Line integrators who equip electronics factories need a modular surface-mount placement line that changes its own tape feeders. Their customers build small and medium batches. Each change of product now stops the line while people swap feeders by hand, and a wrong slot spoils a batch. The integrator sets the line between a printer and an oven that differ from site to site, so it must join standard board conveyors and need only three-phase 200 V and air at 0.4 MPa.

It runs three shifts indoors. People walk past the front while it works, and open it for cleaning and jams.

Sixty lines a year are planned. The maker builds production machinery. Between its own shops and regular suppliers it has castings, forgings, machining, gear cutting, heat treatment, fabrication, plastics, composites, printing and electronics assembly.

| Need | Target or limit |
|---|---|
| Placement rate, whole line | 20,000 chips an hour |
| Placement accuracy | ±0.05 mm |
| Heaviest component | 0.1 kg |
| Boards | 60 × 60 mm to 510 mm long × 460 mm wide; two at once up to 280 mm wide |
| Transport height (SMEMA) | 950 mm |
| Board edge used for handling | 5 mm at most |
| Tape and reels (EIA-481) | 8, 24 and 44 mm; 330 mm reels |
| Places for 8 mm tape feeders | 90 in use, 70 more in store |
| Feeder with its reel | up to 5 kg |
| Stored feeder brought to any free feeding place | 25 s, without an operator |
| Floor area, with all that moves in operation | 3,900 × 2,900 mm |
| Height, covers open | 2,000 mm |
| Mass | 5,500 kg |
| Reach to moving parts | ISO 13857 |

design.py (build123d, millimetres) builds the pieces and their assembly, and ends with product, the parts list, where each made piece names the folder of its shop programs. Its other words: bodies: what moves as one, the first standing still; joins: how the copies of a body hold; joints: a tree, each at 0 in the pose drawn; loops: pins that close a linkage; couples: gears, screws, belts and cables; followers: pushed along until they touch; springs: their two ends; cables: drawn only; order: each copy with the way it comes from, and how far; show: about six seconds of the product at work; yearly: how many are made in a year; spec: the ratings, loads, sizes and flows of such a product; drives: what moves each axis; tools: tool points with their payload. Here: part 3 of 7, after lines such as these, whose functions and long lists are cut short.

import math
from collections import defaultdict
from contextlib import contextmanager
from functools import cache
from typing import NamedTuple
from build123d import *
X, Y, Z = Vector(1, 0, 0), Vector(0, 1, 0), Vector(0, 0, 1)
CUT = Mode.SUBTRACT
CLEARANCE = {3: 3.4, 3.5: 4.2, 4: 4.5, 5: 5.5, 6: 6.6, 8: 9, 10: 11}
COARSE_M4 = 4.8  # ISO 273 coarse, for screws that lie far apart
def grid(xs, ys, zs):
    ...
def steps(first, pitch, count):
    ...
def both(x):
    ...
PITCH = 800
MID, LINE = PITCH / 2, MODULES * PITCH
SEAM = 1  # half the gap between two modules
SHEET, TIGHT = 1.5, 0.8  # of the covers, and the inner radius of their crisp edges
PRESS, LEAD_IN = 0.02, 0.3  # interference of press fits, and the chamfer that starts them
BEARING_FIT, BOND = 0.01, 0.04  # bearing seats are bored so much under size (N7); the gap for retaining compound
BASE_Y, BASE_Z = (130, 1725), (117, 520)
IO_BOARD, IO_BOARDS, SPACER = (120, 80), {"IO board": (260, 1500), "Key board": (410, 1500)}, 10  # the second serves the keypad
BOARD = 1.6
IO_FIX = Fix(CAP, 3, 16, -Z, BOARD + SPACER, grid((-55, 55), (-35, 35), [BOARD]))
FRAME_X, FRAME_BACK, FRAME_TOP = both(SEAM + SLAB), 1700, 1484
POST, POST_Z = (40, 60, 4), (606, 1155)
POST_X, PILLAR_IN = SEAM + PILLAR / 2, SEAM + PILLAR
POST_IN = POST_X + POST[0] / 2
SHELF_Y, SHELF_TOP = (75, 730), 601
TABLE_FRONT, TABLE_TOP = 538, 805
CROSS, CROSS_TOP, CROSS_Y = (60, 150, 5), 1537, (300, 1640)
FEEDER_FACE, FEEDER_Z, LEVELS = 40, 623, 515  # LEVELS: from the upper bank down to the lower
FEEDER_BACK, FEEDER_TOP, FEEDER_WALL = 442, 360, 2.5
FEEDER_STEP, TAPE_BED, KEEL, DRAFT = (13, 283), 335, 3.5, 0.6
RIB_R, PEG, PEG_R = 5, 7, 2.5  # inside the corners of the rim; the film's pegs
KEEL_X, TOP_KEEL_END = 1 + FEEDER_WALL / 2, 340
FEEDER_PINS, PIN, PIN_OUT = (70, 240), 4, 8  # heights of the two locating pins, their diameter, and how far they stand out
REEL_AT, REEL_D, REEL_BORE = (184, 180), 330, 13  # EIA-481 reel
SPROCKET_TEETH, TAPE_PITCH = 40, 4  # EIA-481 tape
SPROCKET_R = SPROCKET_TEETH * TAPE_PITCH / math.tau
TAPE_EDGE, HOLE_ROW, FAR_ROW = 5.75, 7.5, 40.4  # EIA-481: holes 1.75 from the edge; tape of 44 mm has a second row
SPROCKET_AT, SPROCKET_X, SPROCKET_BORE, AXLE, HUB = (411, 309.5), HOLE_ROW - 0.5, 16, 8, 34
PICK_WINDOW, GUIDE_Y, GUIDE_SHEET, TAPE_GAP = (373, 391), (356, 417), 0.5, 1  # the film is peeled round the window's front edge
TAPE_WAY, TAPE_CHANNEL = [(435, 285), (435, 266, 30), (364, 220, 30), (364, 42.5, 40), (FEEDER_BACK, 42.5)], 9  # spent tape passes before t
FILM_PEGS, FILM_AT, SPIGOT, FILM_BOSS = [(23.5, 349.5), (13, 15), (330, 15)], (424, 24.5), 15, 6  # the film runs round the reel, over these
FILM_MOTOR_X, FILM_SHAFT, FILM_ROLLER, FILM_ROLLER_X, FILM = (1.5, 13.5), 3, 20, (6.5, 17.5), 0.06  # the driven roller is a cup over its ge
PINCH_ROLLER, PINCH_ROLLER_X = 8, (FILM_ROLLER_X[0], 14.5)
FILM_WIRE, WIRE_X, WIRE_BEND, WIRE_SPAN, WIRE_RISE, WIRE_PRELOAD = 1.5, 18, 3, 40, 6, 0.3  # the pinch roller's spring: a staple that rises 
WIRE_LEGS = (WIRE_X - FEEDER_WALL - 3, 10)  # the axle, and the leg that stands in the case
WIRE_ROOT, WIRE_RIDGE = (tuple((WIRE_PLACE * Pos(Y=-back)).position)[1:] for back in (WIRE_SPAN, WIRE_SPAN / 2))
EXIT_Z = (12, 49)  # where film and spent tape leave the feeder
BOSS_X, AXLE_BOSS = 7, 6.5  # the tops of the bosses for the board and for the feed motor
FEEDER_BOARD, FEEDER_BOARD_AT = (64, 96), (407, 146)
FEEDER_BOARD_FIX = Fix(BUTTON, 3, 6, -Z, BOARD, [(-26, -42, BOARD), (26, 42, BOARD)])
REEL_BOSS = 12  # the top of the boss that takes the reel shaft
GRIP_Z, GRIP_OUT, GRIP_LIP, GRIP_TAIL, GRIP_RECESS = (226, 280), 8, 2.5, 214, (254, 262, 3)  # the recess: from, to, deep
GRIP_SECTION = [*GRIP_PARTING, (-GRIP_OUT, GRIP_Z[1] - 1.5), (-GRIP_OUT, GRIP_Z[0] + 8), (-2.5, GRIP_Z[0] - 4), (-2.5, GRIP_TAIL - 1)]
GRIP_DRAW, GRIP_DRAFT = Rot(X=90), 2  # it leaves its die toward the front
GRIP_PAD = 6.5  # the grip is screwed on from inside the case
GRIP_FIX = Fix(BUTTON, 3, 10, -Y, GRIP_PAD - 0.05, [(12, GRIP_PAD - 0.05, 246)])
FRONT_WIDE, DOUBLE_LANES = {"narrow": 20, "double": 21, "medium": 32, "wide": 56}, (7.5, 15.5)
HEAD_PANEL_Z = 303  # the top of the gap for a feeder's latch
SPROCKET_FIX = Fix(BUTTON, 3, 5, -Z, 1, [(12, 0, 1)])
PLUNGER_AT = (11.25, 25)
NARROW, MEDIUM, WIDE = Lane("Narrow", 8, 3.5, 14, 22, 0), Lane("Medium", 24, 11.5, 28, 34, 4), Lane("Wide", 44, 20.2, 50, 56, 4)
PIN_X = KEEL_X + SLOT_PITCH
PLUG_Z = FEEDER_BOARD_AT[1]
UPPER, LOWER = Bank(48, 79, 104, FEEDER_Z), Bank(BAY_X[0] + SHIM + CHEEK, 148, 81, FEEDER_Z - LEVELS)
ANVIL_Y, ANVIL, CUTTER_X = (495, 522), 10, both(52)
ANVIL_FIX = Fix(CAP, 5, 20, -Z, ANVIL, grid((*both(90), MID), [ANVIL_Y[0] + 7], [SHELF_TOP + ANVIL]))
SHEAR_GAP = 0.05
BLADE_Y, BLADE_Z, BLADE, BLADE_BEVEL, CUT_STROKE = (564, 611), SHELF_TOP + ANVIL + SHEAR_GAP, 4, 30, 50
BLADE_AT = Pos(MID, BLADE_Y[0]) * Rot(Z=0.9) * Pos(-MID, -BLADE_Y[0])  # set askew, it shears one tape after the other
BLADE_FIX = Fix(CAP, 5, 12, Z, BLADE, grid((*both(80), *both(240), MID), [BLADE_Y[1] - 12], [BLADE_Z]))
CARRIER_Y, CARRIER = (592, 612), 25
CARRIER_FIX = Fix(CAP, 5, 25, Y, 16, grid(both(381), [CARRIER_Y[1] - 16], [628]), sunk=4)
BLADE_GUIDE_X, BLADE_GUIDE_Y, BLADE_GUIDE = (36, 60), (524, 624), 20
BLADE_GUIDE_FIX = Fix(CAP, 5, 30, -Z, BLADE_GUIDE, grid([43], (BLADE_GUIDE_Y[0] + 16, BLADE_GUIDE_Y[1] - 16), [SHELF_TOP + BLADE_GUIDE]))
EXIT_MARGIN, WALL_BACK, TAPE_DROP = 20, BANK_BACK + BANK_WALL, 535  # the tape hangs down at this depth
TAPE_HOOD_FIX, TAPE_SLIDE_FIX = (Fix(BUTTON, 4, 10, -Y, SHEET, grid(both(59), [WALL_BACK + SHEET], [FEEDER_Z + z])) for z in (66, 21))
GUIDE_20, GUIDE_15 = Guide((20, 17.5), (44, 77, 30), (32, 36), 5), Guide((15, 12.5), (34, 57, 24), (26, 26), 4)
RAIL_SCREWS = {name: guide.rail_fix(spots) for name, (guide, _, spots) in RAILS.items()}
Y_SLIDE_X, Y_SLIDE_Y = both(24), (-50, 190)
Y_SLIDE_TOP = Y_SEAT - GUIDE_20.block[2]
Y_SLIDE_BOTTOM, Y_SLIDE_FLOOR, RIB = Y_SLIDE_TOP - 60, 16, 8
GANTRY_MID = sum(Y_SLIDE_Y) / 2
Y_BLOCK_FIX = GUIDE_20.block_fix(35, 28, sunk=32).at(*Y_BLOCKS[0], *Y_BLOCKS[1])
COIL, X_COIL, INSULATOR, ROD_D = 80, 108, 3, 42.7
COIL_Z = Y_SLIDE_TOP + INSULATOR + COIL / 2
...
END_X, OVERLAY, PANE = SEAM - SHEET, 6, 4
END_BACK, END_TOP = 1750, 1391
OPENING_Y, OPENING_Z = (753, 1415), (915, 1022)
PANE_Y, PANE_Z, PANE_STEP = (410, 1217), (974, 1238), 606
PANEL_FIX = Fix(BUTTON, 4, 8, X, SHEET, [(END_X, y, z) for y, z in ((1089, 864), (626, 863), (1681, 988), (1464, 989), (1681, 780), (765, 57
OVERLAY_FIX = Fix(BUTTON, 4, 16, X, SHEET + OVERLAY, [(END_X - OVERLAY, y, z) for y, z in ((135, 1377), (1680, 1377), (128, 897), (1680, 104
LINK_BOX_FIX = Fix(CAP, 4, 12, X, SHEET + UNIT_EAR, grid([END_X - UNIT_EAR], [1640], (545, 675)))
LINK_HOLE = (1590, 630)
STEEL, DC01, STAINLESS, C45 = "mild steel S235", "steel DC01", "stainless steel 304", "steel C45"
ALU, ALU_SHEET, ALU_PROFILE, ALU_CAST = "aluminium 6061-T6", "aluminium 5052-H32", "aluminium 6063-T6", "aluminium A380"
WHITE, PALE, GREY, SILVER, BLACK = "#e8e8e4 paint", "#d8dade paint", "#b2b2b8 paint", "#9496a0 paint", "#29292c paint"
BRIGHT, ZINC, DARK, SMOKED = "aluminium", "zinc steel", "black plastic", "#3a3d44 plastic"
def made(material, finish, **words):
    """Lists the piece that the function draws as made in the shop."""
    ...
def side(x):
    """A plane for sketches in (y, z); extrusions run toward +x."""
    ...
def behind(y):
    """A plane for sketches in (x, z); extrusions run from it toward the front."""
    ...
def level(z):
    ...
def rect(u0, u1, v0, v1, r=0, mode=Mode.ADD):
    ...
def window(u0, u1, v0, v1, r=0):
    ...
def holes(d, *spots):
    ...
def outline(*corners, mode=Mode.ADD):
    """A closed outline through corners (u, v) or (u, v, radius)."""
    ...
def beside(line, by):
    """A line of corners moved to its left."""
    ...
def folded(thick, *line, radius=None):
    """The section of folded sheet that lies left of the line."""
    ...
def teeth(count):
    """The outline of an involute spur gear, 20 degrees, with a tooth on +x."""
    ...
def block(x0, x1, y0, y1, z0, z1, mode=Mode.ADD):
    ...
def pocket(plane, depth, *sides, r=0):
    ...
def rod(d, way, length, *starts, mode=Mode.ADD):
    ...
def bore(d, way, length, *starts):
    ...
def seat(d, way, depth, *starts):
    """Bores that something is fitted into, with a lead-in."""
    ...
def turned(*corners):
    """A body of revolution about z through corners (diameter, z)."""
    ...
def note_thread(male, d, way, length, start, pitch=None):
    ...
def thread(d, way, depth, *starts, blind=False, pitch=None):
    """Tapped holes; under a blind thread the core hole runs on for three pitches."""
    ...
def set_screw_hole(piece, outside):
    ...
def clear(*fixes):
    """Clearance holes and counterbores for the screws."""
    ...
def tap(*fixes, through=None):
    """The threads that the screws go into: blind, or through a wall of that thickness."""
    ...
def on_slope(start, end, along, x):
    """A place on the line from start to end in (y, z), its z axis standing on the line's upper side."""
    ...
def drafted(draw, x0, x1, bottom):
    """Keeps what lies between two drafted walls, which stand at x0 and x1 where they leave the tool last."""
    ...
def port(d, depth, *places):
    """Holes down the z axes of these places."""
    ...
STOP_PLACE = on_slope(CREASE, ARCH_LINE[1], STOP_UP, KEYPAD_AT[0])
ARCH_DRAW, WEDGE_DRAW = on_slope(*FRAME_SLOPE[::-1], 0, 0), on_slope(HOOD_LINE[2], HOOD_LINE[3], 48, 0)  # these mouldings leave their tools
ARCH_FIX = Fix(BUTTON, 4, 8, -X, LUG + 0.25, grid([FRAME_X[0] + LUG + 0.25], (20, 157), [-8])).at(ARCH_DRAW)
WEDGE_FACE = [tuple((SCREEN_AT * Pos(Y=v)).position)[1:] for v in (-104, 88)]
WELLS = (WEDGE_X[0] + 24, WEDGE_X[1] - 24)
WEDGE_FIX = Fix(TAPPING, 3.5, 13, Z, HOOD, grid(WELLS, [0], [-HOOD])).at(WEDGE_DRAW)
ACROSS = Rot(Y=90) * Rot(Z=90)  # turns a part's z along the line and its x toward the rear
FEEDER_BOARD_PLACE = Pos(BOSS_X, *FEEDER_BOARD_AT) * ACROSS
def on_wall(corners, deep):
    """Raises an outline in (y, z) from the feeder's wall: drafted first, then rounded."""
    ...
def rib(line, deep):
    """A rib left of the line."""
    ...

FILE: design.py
def feeder_case(lane, as_cast):
    """One wall with a rim, open to the right; it runs out into two keels. The tape comes over the bed to the sprocket, and leaves by the channel.
    Its film turns back at the pick window, passes under the shoulder and round the reel, and is drawn out at the bottom."""
    inside, back, step, bed = 1 + FEEDER_WALL, FEEDER_BACK, FEEDER_STEP, TAPE_BED - lane.pocket
    wrap = back - SPROCKET_AT[0]  # the rim keeps the tape on the teeth for a quarter turn
    crown, way = SPROCKET_AT[1] + wrap, TAPE_WAY[::-1]
    with BuildPart() as p:
        with BuildSketch(side(1)):
            outline((1, 0), (5, -KEEL), (back - 8, -KEEL), (back, 0), (back, crown, wrap - 0.5), (TOP_KEEL_END + FEEDER_TOP + KEEL - crown, crown), (TOP_KEEL_END, FEEDER_TOP + KEEL),
                    (step[0] + 4, FEEDER_TOP + KEEL), (step[0], FEEDER_TOP), (*step, 1.8), (1, step[1], RIB_R + 1))
        extrude(amount=FEEDER_WALL)
        shoulder = [(TOP_KEEL_END + KEEL + 13, FEEDER_TOP - 13), (TOP_KEEL_END + KEEL, FEEDER_TOP)]
        for line in ([*shoulder, (step[0], FEEDER_TOP), (*step, 1.5), (1, step[1]), (1, 0), (back, 0), (back, EXIT_Z[0])], [(back, EXIT_Z[1] - 1), (back, PLUG_Z - 20)], [(back, PLUG_Z + 20), (back, 256)]):
            rib(line, lane.deep)
        for line in ([*beside(way, -TAPE_CHANNEL / 2 - FEEDER_WALL)[:-1], (back, crown, wrap), (SPROCKET_AT[0] - 2, crown)], beside(way, TAPE_CHANNEL / 2),
                     [(PICK_WINDOW[1] - 1, bed), (GUIDE_Y[0] - 2, bed, 25), (GUIDE_Y[0] - 18, bed - 13)]):
            rib(line, lane.bed)
        grip_z, ridge = GRIP_FIX.points[0][2], WIRE_RIDGE[1] - FILM_WIRE / 2 + WIRE_PRELOAD
        pads = [((2, GRIP_PAD, grip_z - 4, grip_z + 4), 17.5), ((PLUNGER_AT[1] - 3.5, PLUNGER_AT[1] + 3.5, 1, 8), 17.5)]
        pads += [((WIRE_ROOT[0] - 3, WIRE_ROOT[0] + 3, 1, WIRE_ROOT[1] + 3), WIRE_X - WIRE_BEND - 0.5), ((WIRE_RIDGE[0] - 1.5, WIRE_RIDGE[0] + 1.5, 1, ridge), WIRE_X + 2)]
        pads += [((back - 10, back - 1, z - 4.5, z + 4.5), PIN_X + 4.5) for z in FEEDER_PINS]
        pads += [((GUIDE_Y[0] + 8, PICK_WINDOW[1] - 2, bed - 1, TAPE_BED + TAPE_GAP), TAPE_EDGE)]  # the tape's edge runs along it, and the guide lies on it
        pads += [((GUIDE_Y[0] + 9, PICK_WINDOW[1] - 3, bed - 1.5, TAPE_BED), HOLE_ROW + 1.5)] * bool(lane.pocket)  # it bears the edge of embossed tape
        for (y0, y1, z0, z1), deep in pads:
            on_wall([(y0, z0), (y1, z0), (y1, z1), (y0, z1)], deep)
        for y, z in FILM_PEGS + [lane.guide_fix.points[0][1:]]:
            on_wall([(y + u * PEG / 2, z + v * PEG / 2, PEG_R) for u, v in ((-1, -1), (1, -1), (1, 1), (-1, 1))], lane.bed)
        board_screws = FEEDER_BOARD_FIX.at(FEEDER_BOARD_PLACE)
        cored = [(SPROCKET_AT, 15, AXLE_BOSS), (FILM_AT, 23.5, FILM_BOSS), (REEL_AT, REEL_BORE - 0.1, REEL_BOSS)]  # then reamed or tapped
        solid = [(point[1:], 8, BOSS_X) for point in board_screws.points]
        for spot, d, top in cored + solid:
            with Locations(Pos(inside, *spot) * ACROSS):
                Cone(d / 2, d / 2 - (top - inside) * math.tan(math.radians(DRAFT)), top - inside, align=(Align.CENTER, Align.CENTER, Align.MIN))
        for spot, d, top in cored:
            with Locations(Pos(inside, *spot) * ACROSS):
                Cone(d / 2 - 4.9, d / 2 - 4.4, top - inside, align=(Align.CENTER, Align.CENTER, Align.MIN), mode=CUT)
        block(inside, FILM_BOSS, FILM_AT[0] - 14, FILM_AT[0], FILM_AT[1] - 1.5, FILM_AT[1] + 1.5, CUT)  # for the film motor's lead
        if not as_cast:
            bore(AXLE, X, AXLE_BOSS, (0, *SPROCKET_AT))
            bore(SPIGOT, X, BOSS_X, (0, *FILM_AT))
            bore(FILM_WIRE + 0.1, -X, 8, (WIRE_X - WIRE_BEND - 0.5, *WIRE_ROOT))
            bore(PIN, -Y, 11, *((PIN_X, back + 0.5, z) for z in FEEDER_PINS))
            thread(6, -X, REEL_BOSS - 1, (REEL_BOSS, *REEL_AT))
            tap(board_screws, through=BOSS_X - 1)
            tap(lane.guide_fix)
            bore(CLEARANCE[3], Y, GRIP_PAD + 0.5, (GRIP_FIX.points[0][0], 0.5, grip_z))
            thread(4, Z, 9, (*PLUNGER_AT, -0.5))
    return p.part


@made(ALU_CAST, BLACK)
def make_feeder_case(as_cast=False):
    return feeder_case(NARROW, as_cast)


@made(ALU_CAST, PALE)
def make_bright_feeder_case(as_cast=False):
    return feeder_case(MEDIUM, as_cast)


@made(ALU_CAST, PALE)
def make_wide_feeder_case(as_cast=False):
    return feeder_case(WIDE, as_cast)


def tape_guide(lane):
    """Keeps the tape on its bed and on the teeth. The film is peeled round the front edge of its window."""
    under, screw_z = TAPE_BED + TAPE_GAP, lane.guide_fix.points[0][2]
    with BuildPart() as p:
        with BuildSketch(behind(GUIDE_Y[1])):
            folded(GUIDE_SHEET, (1 + FEEDER_WALL + 0.2, under), (lane.bed, under), (lane.bed, screw_z - 4))
        extrude(amount=GUIDE_Y[1] - GUIDE_Y[0])
        with BuildSketch(level(under)):
            rect(TAPE_EDGE + 2.5, TAPE_EDGE + lane.tape, *PICK_WINDOW, 0.5)
            for x in [HOLE_ROW] + [HOLE_ROW + FAR_ROW] * (lane is WIDE):
                rect(x - 1, x + 1, SPROCKET_AT[0] - 9, GUIDE_Y[1] + 2, 0.5)
        extrude(amount=GUIDE_SHEET, mode=CUT)
        pocket(side(lane.bed), GUIDE_SHEET, PICK_WINDOW[1], GUIDE_Y[1] + 5, 310, under - 7, r=1)  # room for the hub
        clear(lane.guide_fix)
    return p.part


@made(STAINLESS, "stainless steel")
def make_narrow_tape_guide():
    return tape_guide(NARROW)


@made(STAINLESS, "stainless steel")
def make_medium_tape_guide():
    return tape_guide(MEDIUM)


@made(STAINLESS, "stainless steel")
def make_wide_tape_guide():
    return tape_guide(WIDE)


def feeder_front(wide, slots, dots=()):
    """The strip that is bonded on a feeder's front, with the windows for its tape and label."""
    with BuildPart() as p:
        with BuildSketch(behind(1)):
            rect(1, 1 + wide, 6, FEEDER_STEP[1])
            for slot in slots:
                window(*slot, 0)
            if dots:
                holes(2.5, *dots)
            holes(CLEARANCE[GRIP_FIX.d], GRIP_FIX.points[0][::2])
        extrude(amount=1)
    return p.part


def lamp_panel(wide, slots, dots, latch=(), notch=False):
    """It is bonded above the step. latch: the gaps between its legs."""
    bottom, top, middle = FEEDER_STEP[1] + 2, FEEDER_TOP - 2, 1 + wide / 2
    with BuildPart() as p:
        with BuildSketch(behind(FEEDER_STEP[0])):
            vee = [(middle + 3, top), (middle, top - 3), (middle - 3, top)] * notch
            outline((1, bottom), (1 + wide, bottom), (1 + wide, top - 3), (wide - 2, top), *vee, (4, top), (1, top - 3))
            for slot in slots + [(*span, bottom - 1, HEAD_PANEL_Z) for span in latch]:
                window(*slot, 0)
            holes(2.5, *dots)
        extrude(amount=1)
    return p.part


@made(DC01, "#b9b3ab paint")
def make_narrow_front():
    return feeder_front(FRONT_WIDE["narrow"], [(8.5, 13.5, 200, 210), (9.5, 12.5, 115, 193), (0, 13, 82, 106), (8.5, 13.5, 12, 32)])


@made(DC01, "#b9b3ab paint")
def make_narrow_lamp_panel():
    return lamp_panel(FRONT_WIDE["narrow"], [(8.5, 13.5, 314, 334)], [(11, 340), (11, 309)], latch=[(0, 9), (13, 22)])


@made(STAINLESS, "stainless steel")
def make_double_front():
    return feeder_front(FRONT_WIDE["double"], [(x - half, x + half, *z) for x in DOUBLE_LANES for half, z in ((0.75, (48, 218)), (2, (24, 30)), (2, (12, 18)))])


@made(STAINLESS, "stainless steel")
def make_double_lamp_panel():
    lamps = [(x - 2, x + 2, 322, 334) for x in DOUBLE_LANES]
    return lamp_panel(FRONT_WIDE["double"], lamps, [(x, z) for x in DOUBLE_LANES for z in (316, 341)], latch=[(3.5, 10), (13, 19.5)], notch=True)


def dark_front(kind):
    wide = FRONT_WIDE[kind]
    return feeder_front(wide, [(10, 17, 51, 82), (11, 16, 19, 36)], [(wide - 10, 205), (wide - 10, 121)])


def dark_lamp_panel(kind):
    return lamp_panel(FRONT_WIDE[kind], [(9, 16, 339, 353), (9, 10.5, 311, 339), (9, 16, 299, 312)], [(14, 292)])


@made(DC01, "#34363c paint")
def make_medium_front():
    return dark_front("medium")


@made(DC01, "#34363c paint")
def make_medium_lamp_panel():
    return dark_lamp_panel("medium")


@made(DC01, "#34363c paint")
def make_wide_front():
    return dark_front("wide")


@made(DC01, "#34363c paint")
def make_wide_lamp_panel():
    return dark_lamp_panel("wide")


def feeder_grip(wide, lower_edge, recess, as_cast):
    """The loader's claw drops over its lip; the recess is for a finger."""
    (z0, z1, deep), top = GRIP_RECESS, GRIP_Z[1] + 1
    with BuildPart() as p:
        with BuildSketch(behind(0)):
            outline(*lower_edge, (2 + wide, top), (2, top))
        extrude(amount=GRIP_OUT, taper=GRIP_DRAFT)
        with BuildSketch(side(2)):
            outline(*GRIP_SECTION)
        extrude(amount=wide, mode=Mode.INTERSECT)
        with BuildSketch(behind(deep - GRIP_OUT)):
            rect(*recess, z0, z1, 1.5)
        extrude(amount=deep, taper=-GRIP_DRAFT, mode=CUT)
        if not as_cast:
            tap(GRIP_FIX)
    return p.part


@made(ALU_CAST, BRIGHT)
def make_narrow_grip(as_cast=False):
    return feeder_grip(19, [(2, GRIP_Z[0] - 4.5), (21, GRIP_Z[0] - 4.5)], (6, 17), as_cast)


@made(ALU_CAST, BRIGHT)
def make_broad_grip(as_cast=False):
    return feeder_grip(28, [(2, GRIP_TAIL), (7, GRIP_TAIL), (7, GRIP_Z[0]), (30, GRIP_Z[0])], (9, 26), as_cast)


@made(ALU_CAST, BRIGHT)
def make_wide_grip(as_cast=False):
    return feeder_grip(54, [(2, GRIP_TAIL), (8, GRIP_TAIL), (8, GRIP_Z[0] + 14), (30, GRIP_Z[0] + 14), (30, GRIP_Z[0] + 24), (56, GRIP_Z[0] + 24)], (9, 26), as_cast)


@made(ALU, BRIGHT)
def make_film_roller():
    """Knurled outside, it grips the film; its web is pressed on the motor's shaft."""
    long, hollow = FILM_ROLLER_X[1] - FILM_ROLLER_X[0], FILM_MOTOR_X[1] + 0.5 - FILM_ROLLER_X[0]
    with BuildPart() as p:
        turned((SPIGOT + 1, 0), (FILM_ROLLER, 0), (FILM_ROLLER, long), (FILM_SHAFT, long), (FILM_SHAFT, hollow), (SPIGOT + 1, hollow))
    return p.part


@made("acetal (POM)", "white plastic")
def make_pinch_roller():
    return sleeve(PINCH_ROLLER, FILM_WIRE + 0.1, PINCH_ROLLER_X[1] - PINCH_ROLLER_X[0])


@made("stainless spring steel 301", "stainless steel", flexible=True)
def make_film_spring():
    """One leg stands in the case, the other is the pinch roller's axle. Its ridge presses the rollers together with about 4 N."""
    with BuildPart() as p:
        with BuildLine():
            FilletPolyline((WIRE_X - WIRE_LEGS[0], 0), (WIRE_X, 0), (WIRE_X, -WIRE_SPAN), (WIRE_X - WIRE_LEGS[1], -WIRE_SPAN), radius=WIRE_BEND)
        with BuildSketch(side(WIRE_X - WIRE_LEGS[0])):
            Circle(FILM_WIRE / 2)
        sweep()
    return p.part


@made(STAINLESS, "stainless steel")
def make_sprocket():
    flanks = ((SPROCKET_R, -0.55), (SPROCKET_R + 1.3, -0.35), (SPROCKET_R + 1.3, 0.35), (SPROCKET_R, 0.55))  # 1.49 over its corners, for holes of 1.5
    with BuildPart() as p:
        with BuildSketch():
            outline(*(tuple(Vector(r, half).rotate(Axis.Z, angle))[:2] for angle in steps(0, 360 / SPROCKET_TEETH, SPROCKET_TEETH) for r, half in flanks))
            holes(SPROCKET_BORE, (0, 0))
            with Locations((-SPROCKET_FIX.points[0][0], 0)):
                SlotOverall(3.1, 2.1, mode=CUT)  # the hub's peg clocks it, and is free radially
        extrude(amount=1)
        clear(SPROCKET_FIX)
    return p.part


def bare_board(size, fix):
    with BuildPart() as p:
        with BuildSketch():
            Rectangle(*size)
            holes(3.2, *(point[:2] for point in fix.points))
        extrude(amount=BOARD)
    return p.part


@made("FR4", "green")
def make_feeder_board():
    return bare_board(FEEDER_BOARD, FEEDER_BOARD_FIX)


@made("FR4", "green")
def make_head_board():
    return bare_board(HEAD_BOARD, HEAD_BOARD_FIX)


@made("FR4", "green")
def make_io_board():
    return bare_board(IO_BOARD, IO_FIX)


# ================================================================ Tape cutter
@made("tool steel O1", "steel")
def make_anvil():
    with BuildPart() as p:
        block(*CUTTER_X, *ANVIL_Y, SHELF_TOP, SHELF_TOP + ANVIL)
        clear(ANVIL_FIX)
    return p.part


@made("tool steel O1", "steel")
def make_blade():
    with BuildPart() as p:
        with BuildSketch(side(CUTTER_X[0])):
            outline((BLADE_Y[0], BLADE_Z), (BLADE_Y[1], BLADE_Z), (BLADE_Y[1], BLADE_Z + BLADE), (BLADE_Y[0] + BLADE / math.tan(math.radians(BLADE_BEVEL)), BLADE_Z + BLADE))
        extrude(amount=CUTTER_X[1] - CUTTER_X[0])
        clear(BLADE_FIX.at(BLADE_AT.inverse()))
    return p.part


@made(STEEL, ZINC)
def make_blade_carrier():
    """Keeps the blade straight to 0.01 between its guides."""
    with BuildPart() as p:
        block(*both(BLADE_GUIDE_X[1] + 4), *CARRIER_Y, BLADE_Z + BLADE, BLADE_Z + BLADE + CARRIER)
        clear(CARRIER_FIX)
        tap(BLADE_FIX)
    return p.part


@made("phosphor bronze", "phosphor bronze")
def make_blade_guide():
    """An end of the blade slides in its slot, whose floor sets the gap over the anvil."""
    with BuildPart() as p:
        block(*BLADE_GUIDE_X, *BLADE_GUIDE_Y, SHELF_TOP, SHELF_TOP + BLADE_GUIDE)
        block(CUTTER_X[0] - 2, BLADE_GUIDE_X[1], *BLADE_GUIDE_Y, BLADE_Z, BLADE_Z + BLADE + SHEAR_GAP, CUT)
        clear(BLADE_GUIDE_FIX)
    return p.part


@made(STAINLESS, "stainless steel")
def make_tape_hood():
    """Turns the spent tape down, so that it hangs between anvil and blade."""
    top = FEEDER_Z + EXIT_Z[1] + 1
    with BuildPart() as p:
        with BuildSketch(side(CUTTER_X[0])):
            folded(SHEET, (WALL_BACK, top + 24), (WALL_BACK, top), (TAPE_DROP, top, 32), (TAPE_DROP, SHELF_TOP + BLADE_GUIDE + 1))
        extrude(amount=CUTTER_X[1] - CUTTER_X[0])
        clear(TAPE_HOOD_FIX)
    return p.part


@made(STAINLESS, "stainless steel")
def make_tape_slide():
    """Leads the limp film from the wall's window to the anvil's edge."""
    sill = FEEDER_Z + EXIT_Z[0]
    with BuildPart() as p:
        with BuildSketch(side(CUTTER_X[0])):
            folded(SHEET, (WALL_BACK, sill + 16), (WALL_BACK, sill - 2), (ANVIL_Y[1] - 1.5, BLADE_Z + BLADE + 1.5))
        extrude(amount=CUTTER_X[1] - CUTTER_X[0])
        with BuildSketch(side(UPPER.left + EXIT_MARGIN)):
            outline((WALL_BACK - 1, sill - 8), (WALL_BACK + 1, sill - 3.7), (WALL_BACK + 4, sill + 1.1), (WALL_BACK + 4, sill + 20), (WALL_BACK - 1, sill + 20))
        extrude(amount=PITCH - 2 * (UPPER.left + EXIT_MARGIN), mode=CUT)
        clear(TAPE_SLIDE_FIX)
    return p.part


# ================================================================ Gantry
@made(ALU, BRIGHT)
def make_y_slide():
    """A beam with a truss of ribs on a closed floor."""
    y0, y1 = Y_SLIDE_Y[0] + RIB, Y_SLIDE_Y[1] - RIB
    with BuildPart() as p:
        block(*Y_SLIDE_X, *Y_SLIDE_Y, Y_SLIDE_BOTTOM, Y_SLIDE_TOP)
        with BuildSketch(level(Y_SLIDE_TOP)):
            for x0, x1 in ((90, 352), (PITCH - 352, PITCH - 90)):
                middle = (x0 + x1) / 2
                outline((x0, y0 + RIB, 9), (middle - RIB, y1, 9), (x0, y1, 9))
                outline((x0 + RIB / 2, y0, 9), (x1 - RIB / 2, y0, 9), (middle, y1 - RIB / 2, 9))
                outline((x1, y0 + RIB, 9), (x1, y1, 9), (middle + RIB, y1, 9))
        extrude(amount=Y_SLIDE_BOTTOM + Y_SLIDE_FLOOR - Y_SLIDE_TOP, mode=CUT)
        clear(Y_BLOCK_FIX, COIL_FIX)
        tap(RAIL_SCREWS["X rail"].at(*X_RAILS), MAGNET_FIX, READER_FIX.at(Y_READER), X_STOP_FIX, X_STOP_FIX.mirrored())
    return p.part


@made("phenolic laminate", "#8a5a2a plastic")
def make_insulator():
    with BuildPart() as p:
        block(MID - COIL / 2, MID + COIL / 2, *Y_SLIDE_Y, Y_SLIDE_TOP, Y_SLIDE_TOP + INSULATOR)
        clear(COIL_FIX)
    return p.part


@made(ALU_PROFILE, BRIGHT)
def make_cooler():
    with BuildPart() as p:
        with BuildSketch(behind(Y_SLIDE_Y[1] - 10)):
            outline(*COOLER_SECTION)
        extrude(amount=Y_SLIDE_Y[1] - Y_SLIDE_Y[0] - 20)
        clear(COOLER_FIX)
    return p.part


@made(ALU_SHEET, BRIGHT)
def make_chain_bracket():
    """Holds the moving end of the trailing cables, close to the line of thrust."""
    x = MID - COIL / 2
    with BuildPart() as p:
        with BuildSketch(behind(GANTRY_MID + 35)):
            folded(3, (x - 110, Y_SLIDE_TOP + 6), (x, Y_SLIDE_TOP + 6), (x, COIL_Z + 28), radius=4)
        extrude(amount=70)
        clear(CHAIN_FIX)
        bore(6, Z, 3, *grid((x - 95, x - 55), (GANTRY_MID - 15, GANTRY_MID + 15), [Y_SLIDE_TOP + 6]))
    return p.part


@made(ALU, BRIGHT)
def make_rod_holder():
    """A slit clamp. It is slid along the magnet rod until it lies on the cross beam, and is then drawn shut."""
    with BuildPart() as p:
        with BuildSketch(behind(HOLDER_Y[1])):
            rect(*both(MID - HOLDER[0] / 2), *HOLDER_Z)
            holes(ROD_D + 0.04, (MID, COIL_Z))
            window(MID, MID + HOLDER[0], COIL_Z - HOLDER_SLIT / 2, COIL_Z + HOLDER_SLIT / 2)
        extrude(amount=HOLDER[1])
        clear(HOLDER_FIX, PINCH_FIX)
        tap(PINCH_FIX)
    return p.part


@made(STEEL, ZINC)
def make_x_stop():
    with BuildPart() as p:
        block(*X_STOP_X, *X_STOP_Y, X_SLIDE_UNDER, Y_SLIDE_BOTTOM)
        clear(X_STOP_FIX)
    return p.part


@made(ALU, BRIGHT)
def make_x_slide():
    with BuildPart() as p:
        with BuildSketch(level(X_SLIDE_UNDER)):
            rect(-X_SLIDE_HALF, X_SLIDE_HALF, *X_SLIDE_Y)
            rect(-X_LUG, X_LUG, X_SLIDE_Y[1] - 1, X_STOP_Y[1])
            with Locations(X_LEAD_AT):
                SlotOverall(*X_LEAD_SLOT, rotation=90, mode=CUT)
        extrude(amount=X_PLATE)
        clear(X_BLOCK_FIX, X_COIL_FIX, SEAT_FIX, RIB_TOP_FIX)
        tap(READER_FIX.at(X_READER), through=X_PLATE)
    return p.part


@made(ALU, BLACK)
def make_head_seat():
    with BuildPart() as p:
        block(-X_SLIDE_HALF + 4, X_SLIDE_HALF - 4, *SEAT_Y, SEAT_BOTTOM, X_SLIDE_UNDER)
        clear(RIB_SEAT_FIX, MARK_CAMERA_FIX)
        tap(SEAT_FIX)
        thread(6, Y, SEAT_Y[1] - SEAT_Y[0], (0, SEAT_Y[0], HEAD_LOCK_Z))
        seat(5, Y, SEAT_Y[1] - SEAT_Y[0], *((x, SEAT_Y[0], z) for x, z in HEAD_PINS))
    return p.part


@made(ALU, BLACK)
def make_seat_rib():
    with BuildPart() as p:
        with BuildSketch(side(-X_RIB / 2)):
            outline((SEAT_Y[1], 1110), (SEAT_Y[1] + 22, 1110), (165, X_SLIDE_UNDER - 25), (165, X_SLIDE_UNDER), (SEAT_Y[1], X_SLIDE_UNDER))
            holes(36, (114, 1275))
        extrude(amount=X_RIB)
        tap(RIB_TOP_FIX, RIB_SEAT_FIX)
    return p.part


# ================================================================ Head
@made(ALU, BRIGHT)
def make_head_back():
    with BuildPart() as p:
        with BuildSketch(behind(HEAD_BACK_Y[1])):
            rect(-HEAD_HALF, HEAD_HALF, *HEAD_BACK_Z)
            holes(5.1, *HEAD_PINS)
            holes(CLEARANCE[6], (0, HEAD_LOCK_Z))
            holes(36, (0, 1132))
        extrude(amount=HEAD_BACK_Y[1] - HEAD_BACK_Y[0])
        clear(HEAD_SHELF_FIX, SIDE_CAMERA_FIX)
        tap(HEAD_BOARD_FIX.at(HEAD_BOARD_AT), through=HEAD_BACK_Y[1] - HEAD_BACK_Y[0])
    return p.part


@made(ALU, BRIGHT)
def make_head_shelf():
    """Holds the rotor's two bearings and the seats of both motors."""
    bottom, top = HEAD_SHELF_Z
    with BuildPart() as p:
        block(-HEAD_HALF, HEAD_HALF, HEAD_SHELF_FRONT, HEAD_BACK_Y[0], bottom, top)
        for s in (-1, 1):
            pocket(level(top), MOTOR_SEAT - top, s * 5.5, s * (HEAD_HALF + 10), 14.7, 43, r=5.5)
        bore(25, Z, top - bottom, (0, 0, bottom))
        seat(SHELF_BEARING[0] - BEARING_FIT, Z, SHELF_BEARING[1], (0, 0, bottom))  # bearings 6903
        seat(SHELF_BEARING[0] - BEARING_FIT, -Z, SHELF_BEARING[1], (0, 0, top))
        bore(14, -Z, MOTOR_SEAT - bottom, *(place.position for place in HEAD_MOTORS))
        clear(HEAD_MOTOR_FIX.at(*HEAD_MOTORS))
        tap(HEAD_SHELF_FIX, through=11)
        tap(Z_MOTOR_FIX, HEAD_COVER_FIX, HEAD_COVER_FIX.mirrored(0), SOLENOID_FIX, RELEASE_ARM_FIX)
    return p.part


@made(STAINLESS, "stainless steel")
def make_rotor_shaft():
    """The vacuum passes down its bore. Bearings, spacers and index wheel slide on, and the nut draws them against its shoulder."""
    length, shoulder, foot = SHAFT_Z[1] - SHAFT_Z[0], SUN_Z[0] - SHAFT_Z[0], SHAFT_FOOT + PRESS
    wide, long, deep = SHAFT_KEY
    with BuildPart() as p:
        turned((4, 0), (foot - 1, 0), (foot, 0.5), (foot, shoulder), (SHAFT_D, shoulder), (SHAFT_D, length - 0.7), (SHAFT_D - 1.4, length), (6, length), (5, length - 0.5),
               (5, length - 10), (4, length - 10))
        with BuildSketch(side(SHAFT_D / 2 - deep)), Locations((0, INDEX_WHEEL_Z + GEAR_FACE / 2 - SHAFT_Z[0])):
            SlotOverall(long, wide, rotation=90)
        extrude(amount=deep, mode=CUT)
        note_thread(True, SHAFT_D, -Z, SHAFT_THREAD, (0, 0, length), pitch=1)
    return p.part

@made(STAINLESS, "stainless steel")
def make_sun_spacer():
    return sleeve(RING_SEAT, SHAFT_D + 0.1, SUN_TOP - SUN_Z[0] - 2 * SUN_BEARING[1])


@made(STAINLESS, "stainless steel")
def make_shelf_spacer():
    """Its length is matched to the shelf, so that the nut preloads the two bearings."""
    return sleeve(RING_SEAT, SHAFT_D + 0.1, HEAD_SHELF_Z[1] - HEAD_SHELF_Z[0] - 2 * SHELF_BEARING[1])


def gear(count, z0, z1):
    with BuildSketch(level(z0)) as section:
        teeth(count)
    extrude(section.sketch, amount=z1 - z0)


def leg_spot(angle, z):
    """Where a leg of a pinion's C-spring stands."""
    return Vector(SCISSOR_R, 0, z).rotate(Axis.Z, angle)


@made(C45, "steel")
def make_index_wheel():
    low, high = SUN_TOP - INDEX_WHEEL_Z, HEAD_SHELF_Z[0] - INDEX_WHEEL_Z
    with BuildPart() as p:
        gear(WHEEL, 0, GEAR_FACE)
        turned((0, low), (RING_SEAT, low), (RING_SEAT, low + 1), (28, low + 1), (28, high - 1), (RING_SEAT, high - 1), (RING_SEAT, high), (0, high))
        seat(SHAFT_D, Z, high - low, (0, 0, low))
        block(0, KEYWAY_TOP, -SHAFT_KEY[0] / 2, SHAFT_KEY[0] / 2, low, high, CUT)
    return p.part


@made("case-hardening steel 16MnCr5", "steel")
def make_motor_pinion():
    face = GEAR_FACE - LOOSE_FACE
    with BuildPart() as p:
        gear(PINION, 0, face)
        rod(11, -Z, 6, (0, 0, 0))
        seat(5, -Z, face + 6, (0, 0, face))
        bore(SCISSOR_WIRE, -Z, 2.5, leg_spot(-SCISSOR_LEGS, face))
        set_screw_hole("Motor pinion", 11)
    return p.part


@made(C45, "steel")
def make_scissor_pinion():
    """The loose half of a split pinion; the C-spring lies in its recess."""
    with BuildPart() as p:
        gear(PINION, 0, LOOSE_FACE)
        bore(5, Z, LOOSE_FACE, (0, 0, 0))
        bore(10, -Z, 1, (0, 0, LOOSE_FACE))
        bore(SCISSOR_WIRE, Z, LOOSE_FACE, leg_spot(-SCISSOR_LEGS, 0))
    return p.part


@made(C45, "steel")
def make_spindle_pinion():
    """Bonded on the spindle, whose bore it shuts. The Z finger presses on its collar."""
    with BuildPart() as p:
        gear(PINION, LOOSE_FACE, GEAR_FACE)
        rod(COLLAR, Z, COLLAR_TOP - SPINDLE_GEAR - GEAR_FACE, (0, 0, GEAR_FACE))
        seat(SPINDLE_D, Z, SPINDLE_Z[1] - SPINDLE_GEAR - LOOSE_FACE + 0.5, (0, 0, LOOSE_FACE))
        bore(SCISSOR_WIRE, Z, 2.5, leg_spot(SCISSOR_LEGS, LOOSE_FACE))
    return p.part


@made(C45, "steel")
def make_sun_gear():
    """Long enough for a spindle's pinion to stay in mesh over the whole stroke."""
    face, top = SUN_Z[1] - SUN_Z[0], SUN_TOP - SUN_Z[0]
    with BuildPart() as p:
        gear(SUN, 0, face)
        turned((0, face), (SUN_NECK - BOND, face), (SUN_NECK - BOND, top - 0.5), (SUN_NECK - BOND - 1, top), (0, top))
        bore(23, Z, top, (0, 0, 0))
        seat(SUN_BEARING[0] - BEARING_FIT, Z, SUN_BEARING[1], (0, 0, 0))  # bearings 6803
        seat(SUN_BEARING[0] - BEARING_FIT, -Z, SUN_BEARING[1], (0, 0, top))
    return p.part


@made("aluminium 7075-T6", BRIGHT)
def make_drum():
    """The vacuum goes from the shaft along a radial passage to each valve's bore, past the spool up a riser, and under the lid into the spindle's chamber."""
    bottom, top = DRUM_Z
    with BuildPart() as p:
        rod(DRUM_D, Z, top - bottom, (0, 0, bottom))
        seat(SHAFT_FOOT, -Z, top - SHAFT_Z[0], (0, 0, top))
        bore(8, -Z, top - VALVE_Z + 4, (0, 0, top))
        bore(CHAMBER_D, Z, top - bottom, *((x, y, bottom) for x, y in NOZZLE_SPOTS))
        bore(3, -Z, 7, LID_DOWEL)
        for angle in VALVE_ANGLES:
            out = X.rotate(Axis.Z, angle)
            bore(2.5, out, DRUM_D / 2, (0, 0, VALVE_Z))
            bore(VALVE_BORE, -out, DRUM_D / 2 - VALVE_FLOOR, out * DRUM_D / 2 + Z * VALVE_Z)
            bore(VALVE_BUSH[0], -out, VALVE_BUSH[2], out * DRUM_D / 2 + Z * VALVE_Z)
            bore(RISER, -Z, top - VALVE_Z, out * NOZZLE_R + Z * top)
            bore(RISER_MOUTH, -Z, RISER_SUNK, out * NOZZLE_R + Z * top)
        tap(LID_FIX)
    return p.part


@made("aluminium 7075-T6", BRIGHT)
def make_drum_lid():
    """The shaft centres it and a dowel clocks it, so that its bushes lie in line with the drum's."""
    with BuildPart() as p:
        with BuildSketch(level(DRUM_Z[1])):
            Circle(DRUM_D / 2)
            holes(SHAFT_FOOT + 2 * PRESS, (0, 0))
            holes(CHAMBER_D, *NOZZLE_SPOTS)
            holes(3, LID_DOWEL[:2])
        extrude(amount=LID)
        clear(LID_FIX)
    return p.part


@made(C45, "steel")
def make_spindle():
    top, d = SPINDLE_Z[1] - SPINDLE_Z[0], SPINDLE_D - SPINDLE_PLAY
    with BuildPart() as p:
        turned((SPINDLE_BORE, 0), (d - 0.6, 0), (d, 0.3), (d, top - 0.3), (d - 0.6, top), (SPINDLE_BORE, top))
        bore(2, X, d, (-d / 2, 0, PORT_Z - SPINDLE_Z[0]))
    return p.part


@made(STAINLESS, "stainless steel")
def make_nozzle_holder():
    """Bonded on the spindle, it stops against the drum. Its cone finds the nozzle's shank."""
    top = 12 - THRUST
    with BuildPart() as p:
        turned((3, 0.5), (4, 0), (9, 0), (9, top), (3, top))
        seat(SPINDLE_D, -Z, top - 4, (0, 0, top))
    return p.part


@made("spring steel", "steel")
def make_spindle_spring():
    with BuildPart() as p:
        length = SPINDLE_GEAR - DRUM_Z[1] - LID
        turned((6.2, 0), (7.2, 0), (7.2, length), (6.2, length))
    return p.part


@made("stainless steel 303", "stainless steel")
def make_valve_spool():
    """At rest it leaves the riser open to the vacuum. Pushed in, its end shuts that off, and its cross holes let the solenoid's blow-off air into the riser."""
    land, stem, shoulder = VALVE_BORE - SPOOL_PLAY, VALVE_BUSH[1] - 2 * SPOOL_PLAY, DRUM_D / 2 - VALVE_BUSH[2]
    with BuildPart() as p:
        turned((0, SPOOL_END), (land, SPOOL_END), (land, shoulder), (stem, shoulder), (stem, STEM_FACE), (0, STEM_FACE))
        bore(SPOOL_HOLES[0], -Z, SPOOL_HOLES[1], (0, 0, STEM_FACE))
        for way in (X, Y):
            bore(SPOOL_HOLES[2], way, land, Z * SPOOL_PORT - way * land / 2)
    return p.part


@made("spring steel", "steel")
def make_valve_spring():
    """Holds the spool out with 1.6 N, against the 1 N that the vacuum draws."""
    return sleeve(3.6, 3, SPOOL_END - VALVE_FLOOR)


@made(STAINLESS, "stainless steel")
def make_release_arm():
    """Holds the solenoid before the valve of the working spindle, and the camera that finds the tape's pockets."""
    with BuildPart() as p:
        with BuildSketch(side(8)):
            folded(ARM_SHEET, (-72, RELEASE_TOP), (HEAD_SHELF_FRONT, RELEASE_TOP), (HEAD_SHELF_FRONT, 1176))
        extrude(amount=32)
        block(POCKET_CAMERA_AT[0] - 11, 8, -72, POCKET_CAMERA_AT[1] + 10, RELEASE_TOP, RELEASE_TOP + ARM_SHEET)
        pocket(behind(HEAD_SHELF_FRONT), ARM_SHEET, 0, 17, 1148, 1190)  # room for the Z motor
        clear(RELEASE_ARM_FIX, RELEASE_FIX.at(RELEASE_AT), POCKET_CAMERA_FIX)
    return p.part


@made(C45, "blackened steel")
def make_z_finger():
    with BuildPart() as p:
        block(-3.5, 3.5, Z_MOTOR_Y - 5, -NOZZLE_R - 3.8, *FINGER_Z)
        clear(FINGER_FIX)
    return p.part


@made(STAINLESS, "stainless steel")
def make_head_cover():
    with BuildPart() as p:
        with BuildSketch(level(HEAD_COVER_Z[0])):
            folded(1, (HEAD_HALF, -6), (HEAD_HALF, HEAD_COVER_FRONT + 1), (-HEAD_HALF, HEAD_COVER_FRONT + 1), (-HEAD_HALF, -6))
        extrude(amount=HEAD_COVER_Z[1] - HEAD_COVER_Z[0])
        clear(HEAD_COVER_FIX, HEAD_COVER_FIX.mirrored(0), HANDLE_FIX)
    return p.part


# ================================================================ Conveyor
def conveyor_side(face, inward, foot):
    """A side plate whose guide face lies at y = face and looks toward inward. foot: its outline under the belt."""
    with BuildPart() as p:
        with BuildSketch(behind(max(face, face - inward.Y * SIDE))):
            outline(*foot, (PITCH - 28, 916, 6), (PITCH - 4, 926), (PITCH - 4, SIDE_TOP), (4, SIDE_TOP), (4, 926), (28, 916, 6))
            holes(22, PULLEY_AT)
            holes(12, (PITCH - PULLEY_AT[0], PULLEY_AT[1]), (PITCH - WIDTH_SCREW_AT[0], WIDTH_SCREW_AT[1]))  # the other lane's shaft and screw
        extrude(amount=SIDE)
        with BuildSketch(level(LEDGE_TOP - 2)):  # the flared mouths of the lane
            for end, way in zip(both(4), (1, -1)):
                outline((end, face), (end + way * LANE_FLARE[1], face), (end, face - inward.Y * LANE_FLARE[0]))
        extrude(amount=SIDE, mode=CUT)
        thread(4, -inward, SIDE, *((x, face, z) for x, _, z in BAR_STUDS))
        seat(24 - BEARING_FIT, -inward, 5, (PULLEY_AT[0], face, PULLEY_AT[1]))  # bearing 6802
        thread(5, -inward, SIDE, *((x, face, IDLER_Z) for x in IDLER_X))
    return p.part


@made(ALU, BRIGHT)
def make_fixed_side():
    with BuildPart() as p:
        add(conveyor_side(LANE_EDGE, Y, [(28, TABLE_TOP), (PITCH - 28, TABLE_TOP)]))
        for place in WIDTH_RAILS:
            pocket(behind(LANE_EDGE), SIDE, place.position.X - 23, place.position.X + 23, TABLE_TOP - 10, FOOT_TOP + 4, r=5)
        pocket(behind(LANE_EDGE), SIDE, *both(230), 830, 900, r=12)
        bore(22, Y, SIDE, WIDTH_MOTOR_AT.position)
        clear(NEMA_FIX.at(BELT_MOTOR_AT, WIDTH_MOTOR_AT))
        tap(FIXED_SIDE_FIX, STRIP_FIX.at(STRIPS[0]))
        tap(BOARD_SENSOR_FIX.at(*BOARD_SENSORS), LEDGE_FIX.at(STRIPS[0]), through=SIDE)
    return p.part


@made(ALU, BRIGHT)
def make_moving_side():
    """A bridge: the lift plate passes under it."""
    bottom = TABLE_TOP + GUIDE_15.block[2]
    with BuildPart() as p:
        add(conveyor_side(MOVING_EDGE, -Y, [(28, bottom), (150, bottom), (150, 864, 8), (PITCH - 150, 864, 8), (PITCH - 150, bottom), (PITCH - 28, bottom)]))
        bore(10.5, Y, SIDE, NUT_AT.position)
        clear(SIDE_FOOT_FIX.at(*WIDTH_BLOCKS))
        tap(NUT_FIX.at(NUT_AT), LEDGE_FIX.at(STRIPS[1]), through=SIDE)
        tap(STRIP_FIX.at(STRIPS[1]))
    return p.part


@made(ALU, BRIGHT)
def make_side_foot():
    with BuildPart() as p:
        block(-20, 20, -21, GUIDE_15.block[1] / 2 - SIDE, GUIDE_15.block[2], FOOT_TOP - TABLE_TOP)
        clear(WIDTH_BLOCK_FIX)
        tap(SIDE_FOOT_FIX)
    return p.part


@made(STAINLESS, "stainless steel")
def make_belt_ledge():
    """The belt slides on it, and so bears the board."""
    with BuildPart() as p:
        block(*both(26), 0, LEDGE[0], LEDGE_TOP - LEDGE[1], LEDGE_TOP)
        clear(LEDGE_FIX)
    return p.part


@made(STAINLESS, "stainless steel")
def make_clamp_strip():
    """Reaches over the clamp bar, within the 5 mm that SMEMA keeps free at a board's edge."""
    with BuildPart() as p:
        block(*both(4), -SIDE, LEDGE[0] + CLAMP_BAR, SIDE_TOP, SIDE_TOP + SHEET)
        clear(STRIP_FIX)
    return p.part


@made(STAINLESS, "stainless steel")
def make_clamp_bar():
    """Hangs on two studs beside the belt. The lift plate takes it up for the last of its stroke, and it pinches the board's edge under the strip."""
    y, foot = LEDGE[0] + BAR_PLAY, LEDGE_TOP - SUPPORT
    with BuildPart() as p:
        with BuildSketch(side(CLAMP_BAR_X[0])):
            folded(CLAMP_BAR, (y, LEDGE_TOP), (y, foot), (y + 5.5, foot))
        extrude(amount=CLAMP_BAR_X[1] - CLAMP_BAR_X[0])
        with BuildSketch(behind(y + CLAMP_BAR)):
            for x, _, z in BAR_STUDS:
                with Locations((x, z - KEYHOLE / 2 - 0.1)):
                    SlotCenterToCenter(KEYHOLE, 5.2, rotation=90)
                with Locations((x, z - KEYHOLE)):
                    Circle(5)
            for x, _, z in LEDGE_FIX.points[2:]:  # room for the ledge's screws
                rect(x - 4, x + 4, z - CLAMP_STROKE - 4, SIDE_TOP, 1)
        extrude(amount=CLAMP_BAR, mode=CUT)
    return p.part


@made(ALU, BRIGHT)
def make_belt_pulley():
    with BuildPart() as p:
        turned((0, -7), (14.4, -7), (15, -6.7), (15, 0), (17.5, 0), (17.5, 0.4), (PULLEY_D, 0.4), (PULLEY_D, LEDGE[0]), (PULLEY_D + 3, LEDGE[0]), (PULLEY_D + 3, LEDGE[0] + 1), (0, LEDGE[0] + 1))
        with BuildSketch(level(-7)):
            RegularPolygon((HEX + 0.1) / 2, 6, major_radius=False)
        extrude(amount=13, mode=CUT)
    return p.part


@made(STAINLESS, "stainless steel")
def make_hex_shaft():
    with BuildPart() as p:
        with BuildSketch():
            RegularPolygon(HEX / 2, 6, major_radius=False)
        extrude(amount=2 * (CONVEYOR_MID - LANE_EDGE) + 2 * SIDE + 45)
    return p.part


@made(STEEL, ZINC)
def make_lift_plate():
    with BuildPart() as p:
        with BuildSketch(level(LIFT_PLATE_Z)):
            RectangleRounded(*LIFT_PLATE[:2], 8)
        extrude(amount=LIFT_PLATE[2])
        clear(LIFT_PLATE_FIX)
    return p.part


@made(STEEL, BLACK)
def make_stocker_stand():
    with BuildPart() as p:
        with BuildSketch(side(-55)):
            folded(3, (-82, TABLE_TOP), (-44, TABLE_TOP), (-44, STOCKER_Z - 3), (45, STOCKER_Z - 3))
        extrude(amount=110)
        clear(STAND_FIX)
        tap(STOCKER_FIX, through=3)
    return p.part


def nest_plan(wide):
    with BuildSketch() as plan, Locations(*((x, y + NEST_SHIFT / 2) for x, y in NESTS)):
        SlotCenterToCenter(NEST_SHIFT, wide, rotation=90)
    return plan.sketch


@made(ALU, BLACK)
def make_nozzle_stocker():
    with BuildPart() as p:
        block(-55, 55, -40, 45, STOCKER_Z, STOCKER_TOP)
        for wide, deep in ((NOZZLE_DISC + 0.2, 2.4), (6, 14)):  # for the nozzle's disc, and for its tip
            with BuildSketch(level(STOCKER_TOP)) as slots:
                add(nest_plan(wide))
            extrude(slots.sketch, amount=-deep, mode=CUT)
        clear(STOCKER_FIX)
    return p.part


@made(STAINLESS, "stainless steel")
def make_stocker_lid():
    """The head lowers a nozzle through the wide end of a keyhole, moves it under the narrow end, and rises without it."""
    with BuildPart() as p:
        with BuildSketch(level(STOCKER_TOP)):
            rect(-55, 55, -40, 45, 3)
            holes(NOZZLE_DISC + 1, *NESTS)
            add(nest_plan(9.4), mode=CUT)
        extrude(amount=1)
        clear(STOCKER_FIX)
    return p.part


# ================================================================ Module covers
def arch_body(inset):
    """The solid form of the arched edge cover, drawn on past its parting line."""
    back, under = ARCH_END + 10, NOSE_BOTTOM - 11
    line = beside([(ARCH_SKIN[0][0] + 9, under), *ARCH_SKIN[1:-1], (back, ARCH_TOP)], -inset)
    with BuildPart() as p:
        with BuildSketch(side(0)):
            outline(*line, (back, 1470), (POST[1] + 10, line[0][1]))
        extrude(amount=ARCH_WIDE + 1)
        drafted(ARCH_DRAW, SEAM + inset, ARCH_WIDE - inset, -170)
        skin = p.faces().filter_by(lambda face: face.normal_at().dot(Plane(ARCH_DRAW).z_dir) > 0.1)
        fillet(skin.edges().filter_by(lambda edge: edge.bounding_box().size.X < 5), 6 - inset)
    return p.part


def arch_moulding():
    """A channel that follows the hood, with a rib that reaches down behind the side frame."""
    with BuildPart() as p:
        add(arch_body(0))
        add(arch_body(SKIN), mode=CUT)
        with BuildSketch(side(0)):
            outline(*ARCH_PARTING, (ARCH_END + 20, ARCH_TOP), (ARCH_END + 20, 1100), (ARCH_PARTING[0][0], 1100))
        extrude(amount=ARCH_WIDE + 1, mode=CUT)
        with BuildPart():
            with BuildSketch(Plane(ARCH_DRAW).offset(-LUG_DEEP)):
                rect(FRAME_X[0] + 0.15, FRAME_X[0] + 0.15 + LUG, 8, 169)
            extrude(amount=100, taper=-MOULD_DRAFT)
            add(arch_body(SKIN - 1), mode=Mode.INTERSECT)
        rib_faces = p.faces().filter_by(lambda face: FRAME_X[0] - 2 < face.bounding_box().min.X and face.bounding_box().max.X < FRAME_X[0] + LUG + 2)
        rims = [edge for face in rib_faces for edge in face.edges()]
        fillet([edge for edge in rims if rims.count(edge) == 1], SKIN / 2)  # at the rib's root
    return p.part


MODULE_MIDDLE = Plane.YZ.offset(MID)


@made("ABS", SILVER)
def make_left_arch():
    with BuildPart() as p:
        add(arch_moulding())
        clear(ARCH_FIX)
    return p.part


@made("ABS", SILVER)
def make_right_arch():
    with BuildPart() as p:
        add(mirror(make_left_arch(), MODULE_MIDDLE, mode=Mode.PRIVATE))
        port(22.5, SKIN + 1, STOP_PLACE)
        bore(14, Y, SKIN, (KEYPAD_AT[0], NOSE_FACE, KEYPAD_AT[1]))  # for the keypad's lead
    return p.part


@made(DC01, SILVER)
def make_top_edge():
    with BuildPart() as p:
        with BuildSketch(behind(FRAME_BACK)):
            folded(SHEET, (150, CROSS_TOP + SHEET), (ARCH_WIDE, CROSS_TOP + SHEET), (ARCH_WIDE, ARCH_TOP), (SEAM, ARCH_TOP, 6), (SEAM, FRAME_TOP + 0.5), radius=TIGHT)
        extrude(amount=FRAME_BACK - ARCH_END)
        clear(HINGE_FIX.at(HINGES[0]), ROOF_FIX.at(HINGES[0]))
    return p.part


@made(DC01, BLACK)
def make_roof():
    with BuildPart() as p:
        with BuildSketch(level(ROOF_Z - SHEET)):
            rect(*HOOD_X, CROSS_Y[0], REAR_BULGE, 3)
            holes(22.5, BEACON_AT)
        extrude(amount=SHEET)
        clear(HINGE_FIX.at(*HINGES), ROOF_FIX.at(*HINGES))
    return p.part


HOOD_PORT = on_slope(HOOD_LINE[2], HOOD_LINE[3], 58, SCREEN_AT.position.X)  # for the screen's cable


@made(STEEL, ZINC)
def make_hood_bar():
    """Takes the hinges' screws, and spreads their torque over the hood's width."""
    with BuildPart() as p:
        block(*both(100), 253, 283, ROOF_Z - HOOD - HOOD_BAR, ROOF_Z - HOOD)
        tap(LEAF_FIX.at(*HINGES), through=HOOD_BAR)
    return p.part


@made(DC01, BLACK)
def make_hood():
    with BuildPart() as p:
        with BuildSketch(side(HOOD_X[0])):
            folded(HOOD, *reversed(HOOD_LINE))
        extrude(amount=HOOD_X[1] - HOOD_X[0])
        clear(HOOD_HANDLE_FIX, WEDGE_FIX, LEAF_FIX.at(*HINGES))
        port(16, HOOD, HOOD_PORT)
    return p.part


@made("ABS", "#2a2a30 plastic")
def make_hood_trim():
    """Lies above the light bar, and ends in a slanted seam before the screen."""
    long, wide, slant, thick = HOOD_TRIM
    with BuildPart() as p:
        with BuildSketch():
            outline((0, 0), (long - slant, 0), (long, wide), (0, wide))
        extrude(amount=thick)
    return p.part


@made(ALU, BLACK)
def make_hood_handle():
    with BuildPart() as p:
        block(BAR_X[0] + 5, BAR_X[1], HOOD_LIP - 16, HOOD_LIP, 1301, 1321)
        tap(HOOD_HANDLE_FIX)
    return p.part


@made(STEEL, BLACK)
def make_switch_arm():
    """Reaches round the right arch, and holds the hood's switch."""
    y, round_arch = HOOD_SWITCH_Y[1], (PITCH - ARCH_WIDE - 3, POST[1] + 2)
    with BuildPart() as p:
        with BuildSketch(level(HOOD_SWITCH_Z[0])):
            folded(3, (HOOD_SWITCH_X[0] - 2, y), (round_arch[0], y), round_arch, (FRAME_X[1], round_arch[1]), (FRAME_X[1], 112))
        extrude(amount=HOOD_SWITCH_Z[1] - HOOD_SWITCH_Z[0])
        clear(SWITCH_ARM_FIX)
        tap(HOOD_SWITCH_FIX, through=3)
    return p.part


def wedge_body(inset):
    """The solid form of the screen's foot, drawn on into the hood. Two wells go down to its screws."""
    low, high = WEDGE_FACE
    line = beside([low, (*high, 28), (high[0] + 42, high[1] - 8, 20), (175, 1500)], -inset)
    with BuildPart() as p:
        with BuildSketch(side(WEDGE_X[0] - 1)):
            outline(*line, (175, low[1] - inset))
        extrude(amount=WEDGE_X[1] - WEDGE_X[0] + 2)
        drafted(WEDGE_DRAW, WEDGE_X[0] + inset, WEDGE_X[1] - inset, -110)
        if inset:
            skin = p.faces().filter_by(lambda face: face.normal_at().dot(Plane(WEDGE_DRAW).z_dir) > 0.1)
            fillet(skin.edges().filter_by(lambda edge: edge.bounding_box().size.X < 5), SKIN / 2)
        for x in WELLS:
            with Locations(WEDGE_DRAW * Pos(x, 0, SKIN - 2 * inset)):
                Cone(6 + inset, 7.2 + inset, 120, align=(Align.CENTER, Align.CENTER, Align.MIN), mode=CUT)
                if not inset:
                    Cone(3.6, 3.4, 9, align=(Align.CENTER, Align.CENTER, Align.MIN))
    return p.part


def wedge_moulding():
    with BuildPart() as p:
        add(wedge_body(0))
        add(wedge_body(SKIN), mode=CUT)
        with BuildSketch(side(WEDGE_X[0] - 1)):
            outline(*HOOD_LINE, (HOOD_LINE[-1][0], HOOD_LINE[0][1]))
        extrude(amount=WEDGE_X[1] - WEDGE_X[0] + 2, mode=CUT)
        tap(WEDGE_FIX)
    return p.part


@made("ABS", "#29292c plastic")
def make_screen_wedge():
    with BuildPart() as p:
        add(wedge_moulding())
        clear(SCREEN_FIX.at(SCREEN_AT))
        port(24, SKIN, SCREEN_AT)
    return p.part


@made("PC", "#323c52 plastic")
def make_guard():
    with BuildPart() as p:
        with BuildSketch(behind(GUARD_Y + GUARD)):
            rect(*both(PILLAR_IN + 1), GUARD_Z[0], POST_Z[1] - 1, 4)
            rect(*both(ARCH_WIDE + 1), GUARD_Z[0] + 10, GUARD_Z[1], 4)
            fillet([v for v in vertices() if abs(v.Y - POST_Z[1] + 1) < 0.01 and ARCH_WIDE < v.X < PITCH - ARCH_WIDE], 3.5)
        extrude(amount=GUARD)
        clear(GUARD_FIX, GUARD_FIX.mirrored())
    return p.part


@made(ALU, BLACK)
def make_guard_block():
    with BuildPart() as p:
        block(POST_IN, POST_IN + 20, GUARD_Y + GUARD, GUARD_Y + GUARD + 20, 1030, 1140)
        clear(GUARD_BLOCK_FIX)
        tap(GUARD_FIX)
    return p.part


@made(DC01, BLACK)
def make_guard_baffle():
    """Stands on the top comb and reaches forward to the guard, so that no hand gets in over the feeders. Its right pin and screw lie in slots."""
    front, face, back = BAFFLE_Y
    with BuildPart() as p:
        with BuildSketch(side(BAFFLE_X[0])):
            folded(SHEET, (front, BAFFLE_UNDER), (face, BAFFLE_UNDER), (face, COMB_TOP), (back, COMB_TOP))
        extrude(amount=BAFFLE_X[1] - BAFFLE_X[0])
        with BuildSketch(level(COMB_TOP)):
            for d, (left, right) in ((CLEARANCE[PIN], BAFFLE_PINS), (COARSE_M4, BAFFLE_FIX.points)):
                with Locations(left[:2]):
                    Circle(d / 2)
                with Locations(right[:2]):
                    SlotOverall(d + 2, d)
        extrude(amount=SHEET, mode=CUT)
    return p.part

@made(DC01, WHITE, inside=BLACK)
def make_rear_cover():
    x0, x1 = both(FRAME_X[0] + 6)
    with BuildPart() as p:
        with BuildSketch(level(BASE_Z[1] + 2)):
            folded(SHEET, (SEAM, FRAME_BACK), (x0, FRAME_BACK), (x0, REAR_BULGE - SHEET), (x1, REAR_BULGE - SHEET), (x1, FRAME_BACK), (PITCH - SEAM, FRAME_BACK), radius=TIGHT)
        extrude(amount=CROSS_TOP - BASE_Z[1] - 2)
        with BuildSketch(behind(REAR_BULGE)), Locations((MID, 1420)), GridLocations(110, 14, 5, 6):
            SlotOverall(90, 6)
        extrude(amount=SHEET, mode=CUT)
        clear(REAR_FIX, REAR_FIX.mirrored())
    return p.part


# ================================================================ End covers
@made(DC01, WHITE)
def make_end_panel():
    (y0, y1), (z0, z1) = OPENING_Y, OPENING_Z
    with BuildPart() as p:
        with BuildSketch(side(END_X)):
            outline((240, 530), (END_BACK, 530), (END_BACK, END_TOP), (92, END_TOP), (46, 1336), (46, 600), (147, 600), (147, 543), (240, 543))
            outline((y0, z0, 4), (y1, z0, 4), (y1, z1, 4), (PANE_Y[1] - 16, z1, 4), (PANE_Y[1] - 16, PANE_Z[1] - 16, 4), (PANE_Y[0] + 16, PANE_Z[1] - 16, 4), (PANE_Y[0] + 16, PANE_Z[0] + 16, 4),
                    (y0, PANE_Z[0] + 16, 4), mode=CUT)
            holes(12, LINK_HOLE)
        extrude(amount=SHEET)
        bore(COARSE_M4, X, SHEET, *((END_X, y, z) for fix in (PANEL_FIX, OVERLAY_FIX, LINK_BOX_FIX) for _, y, z in fix.points))
    return p.part
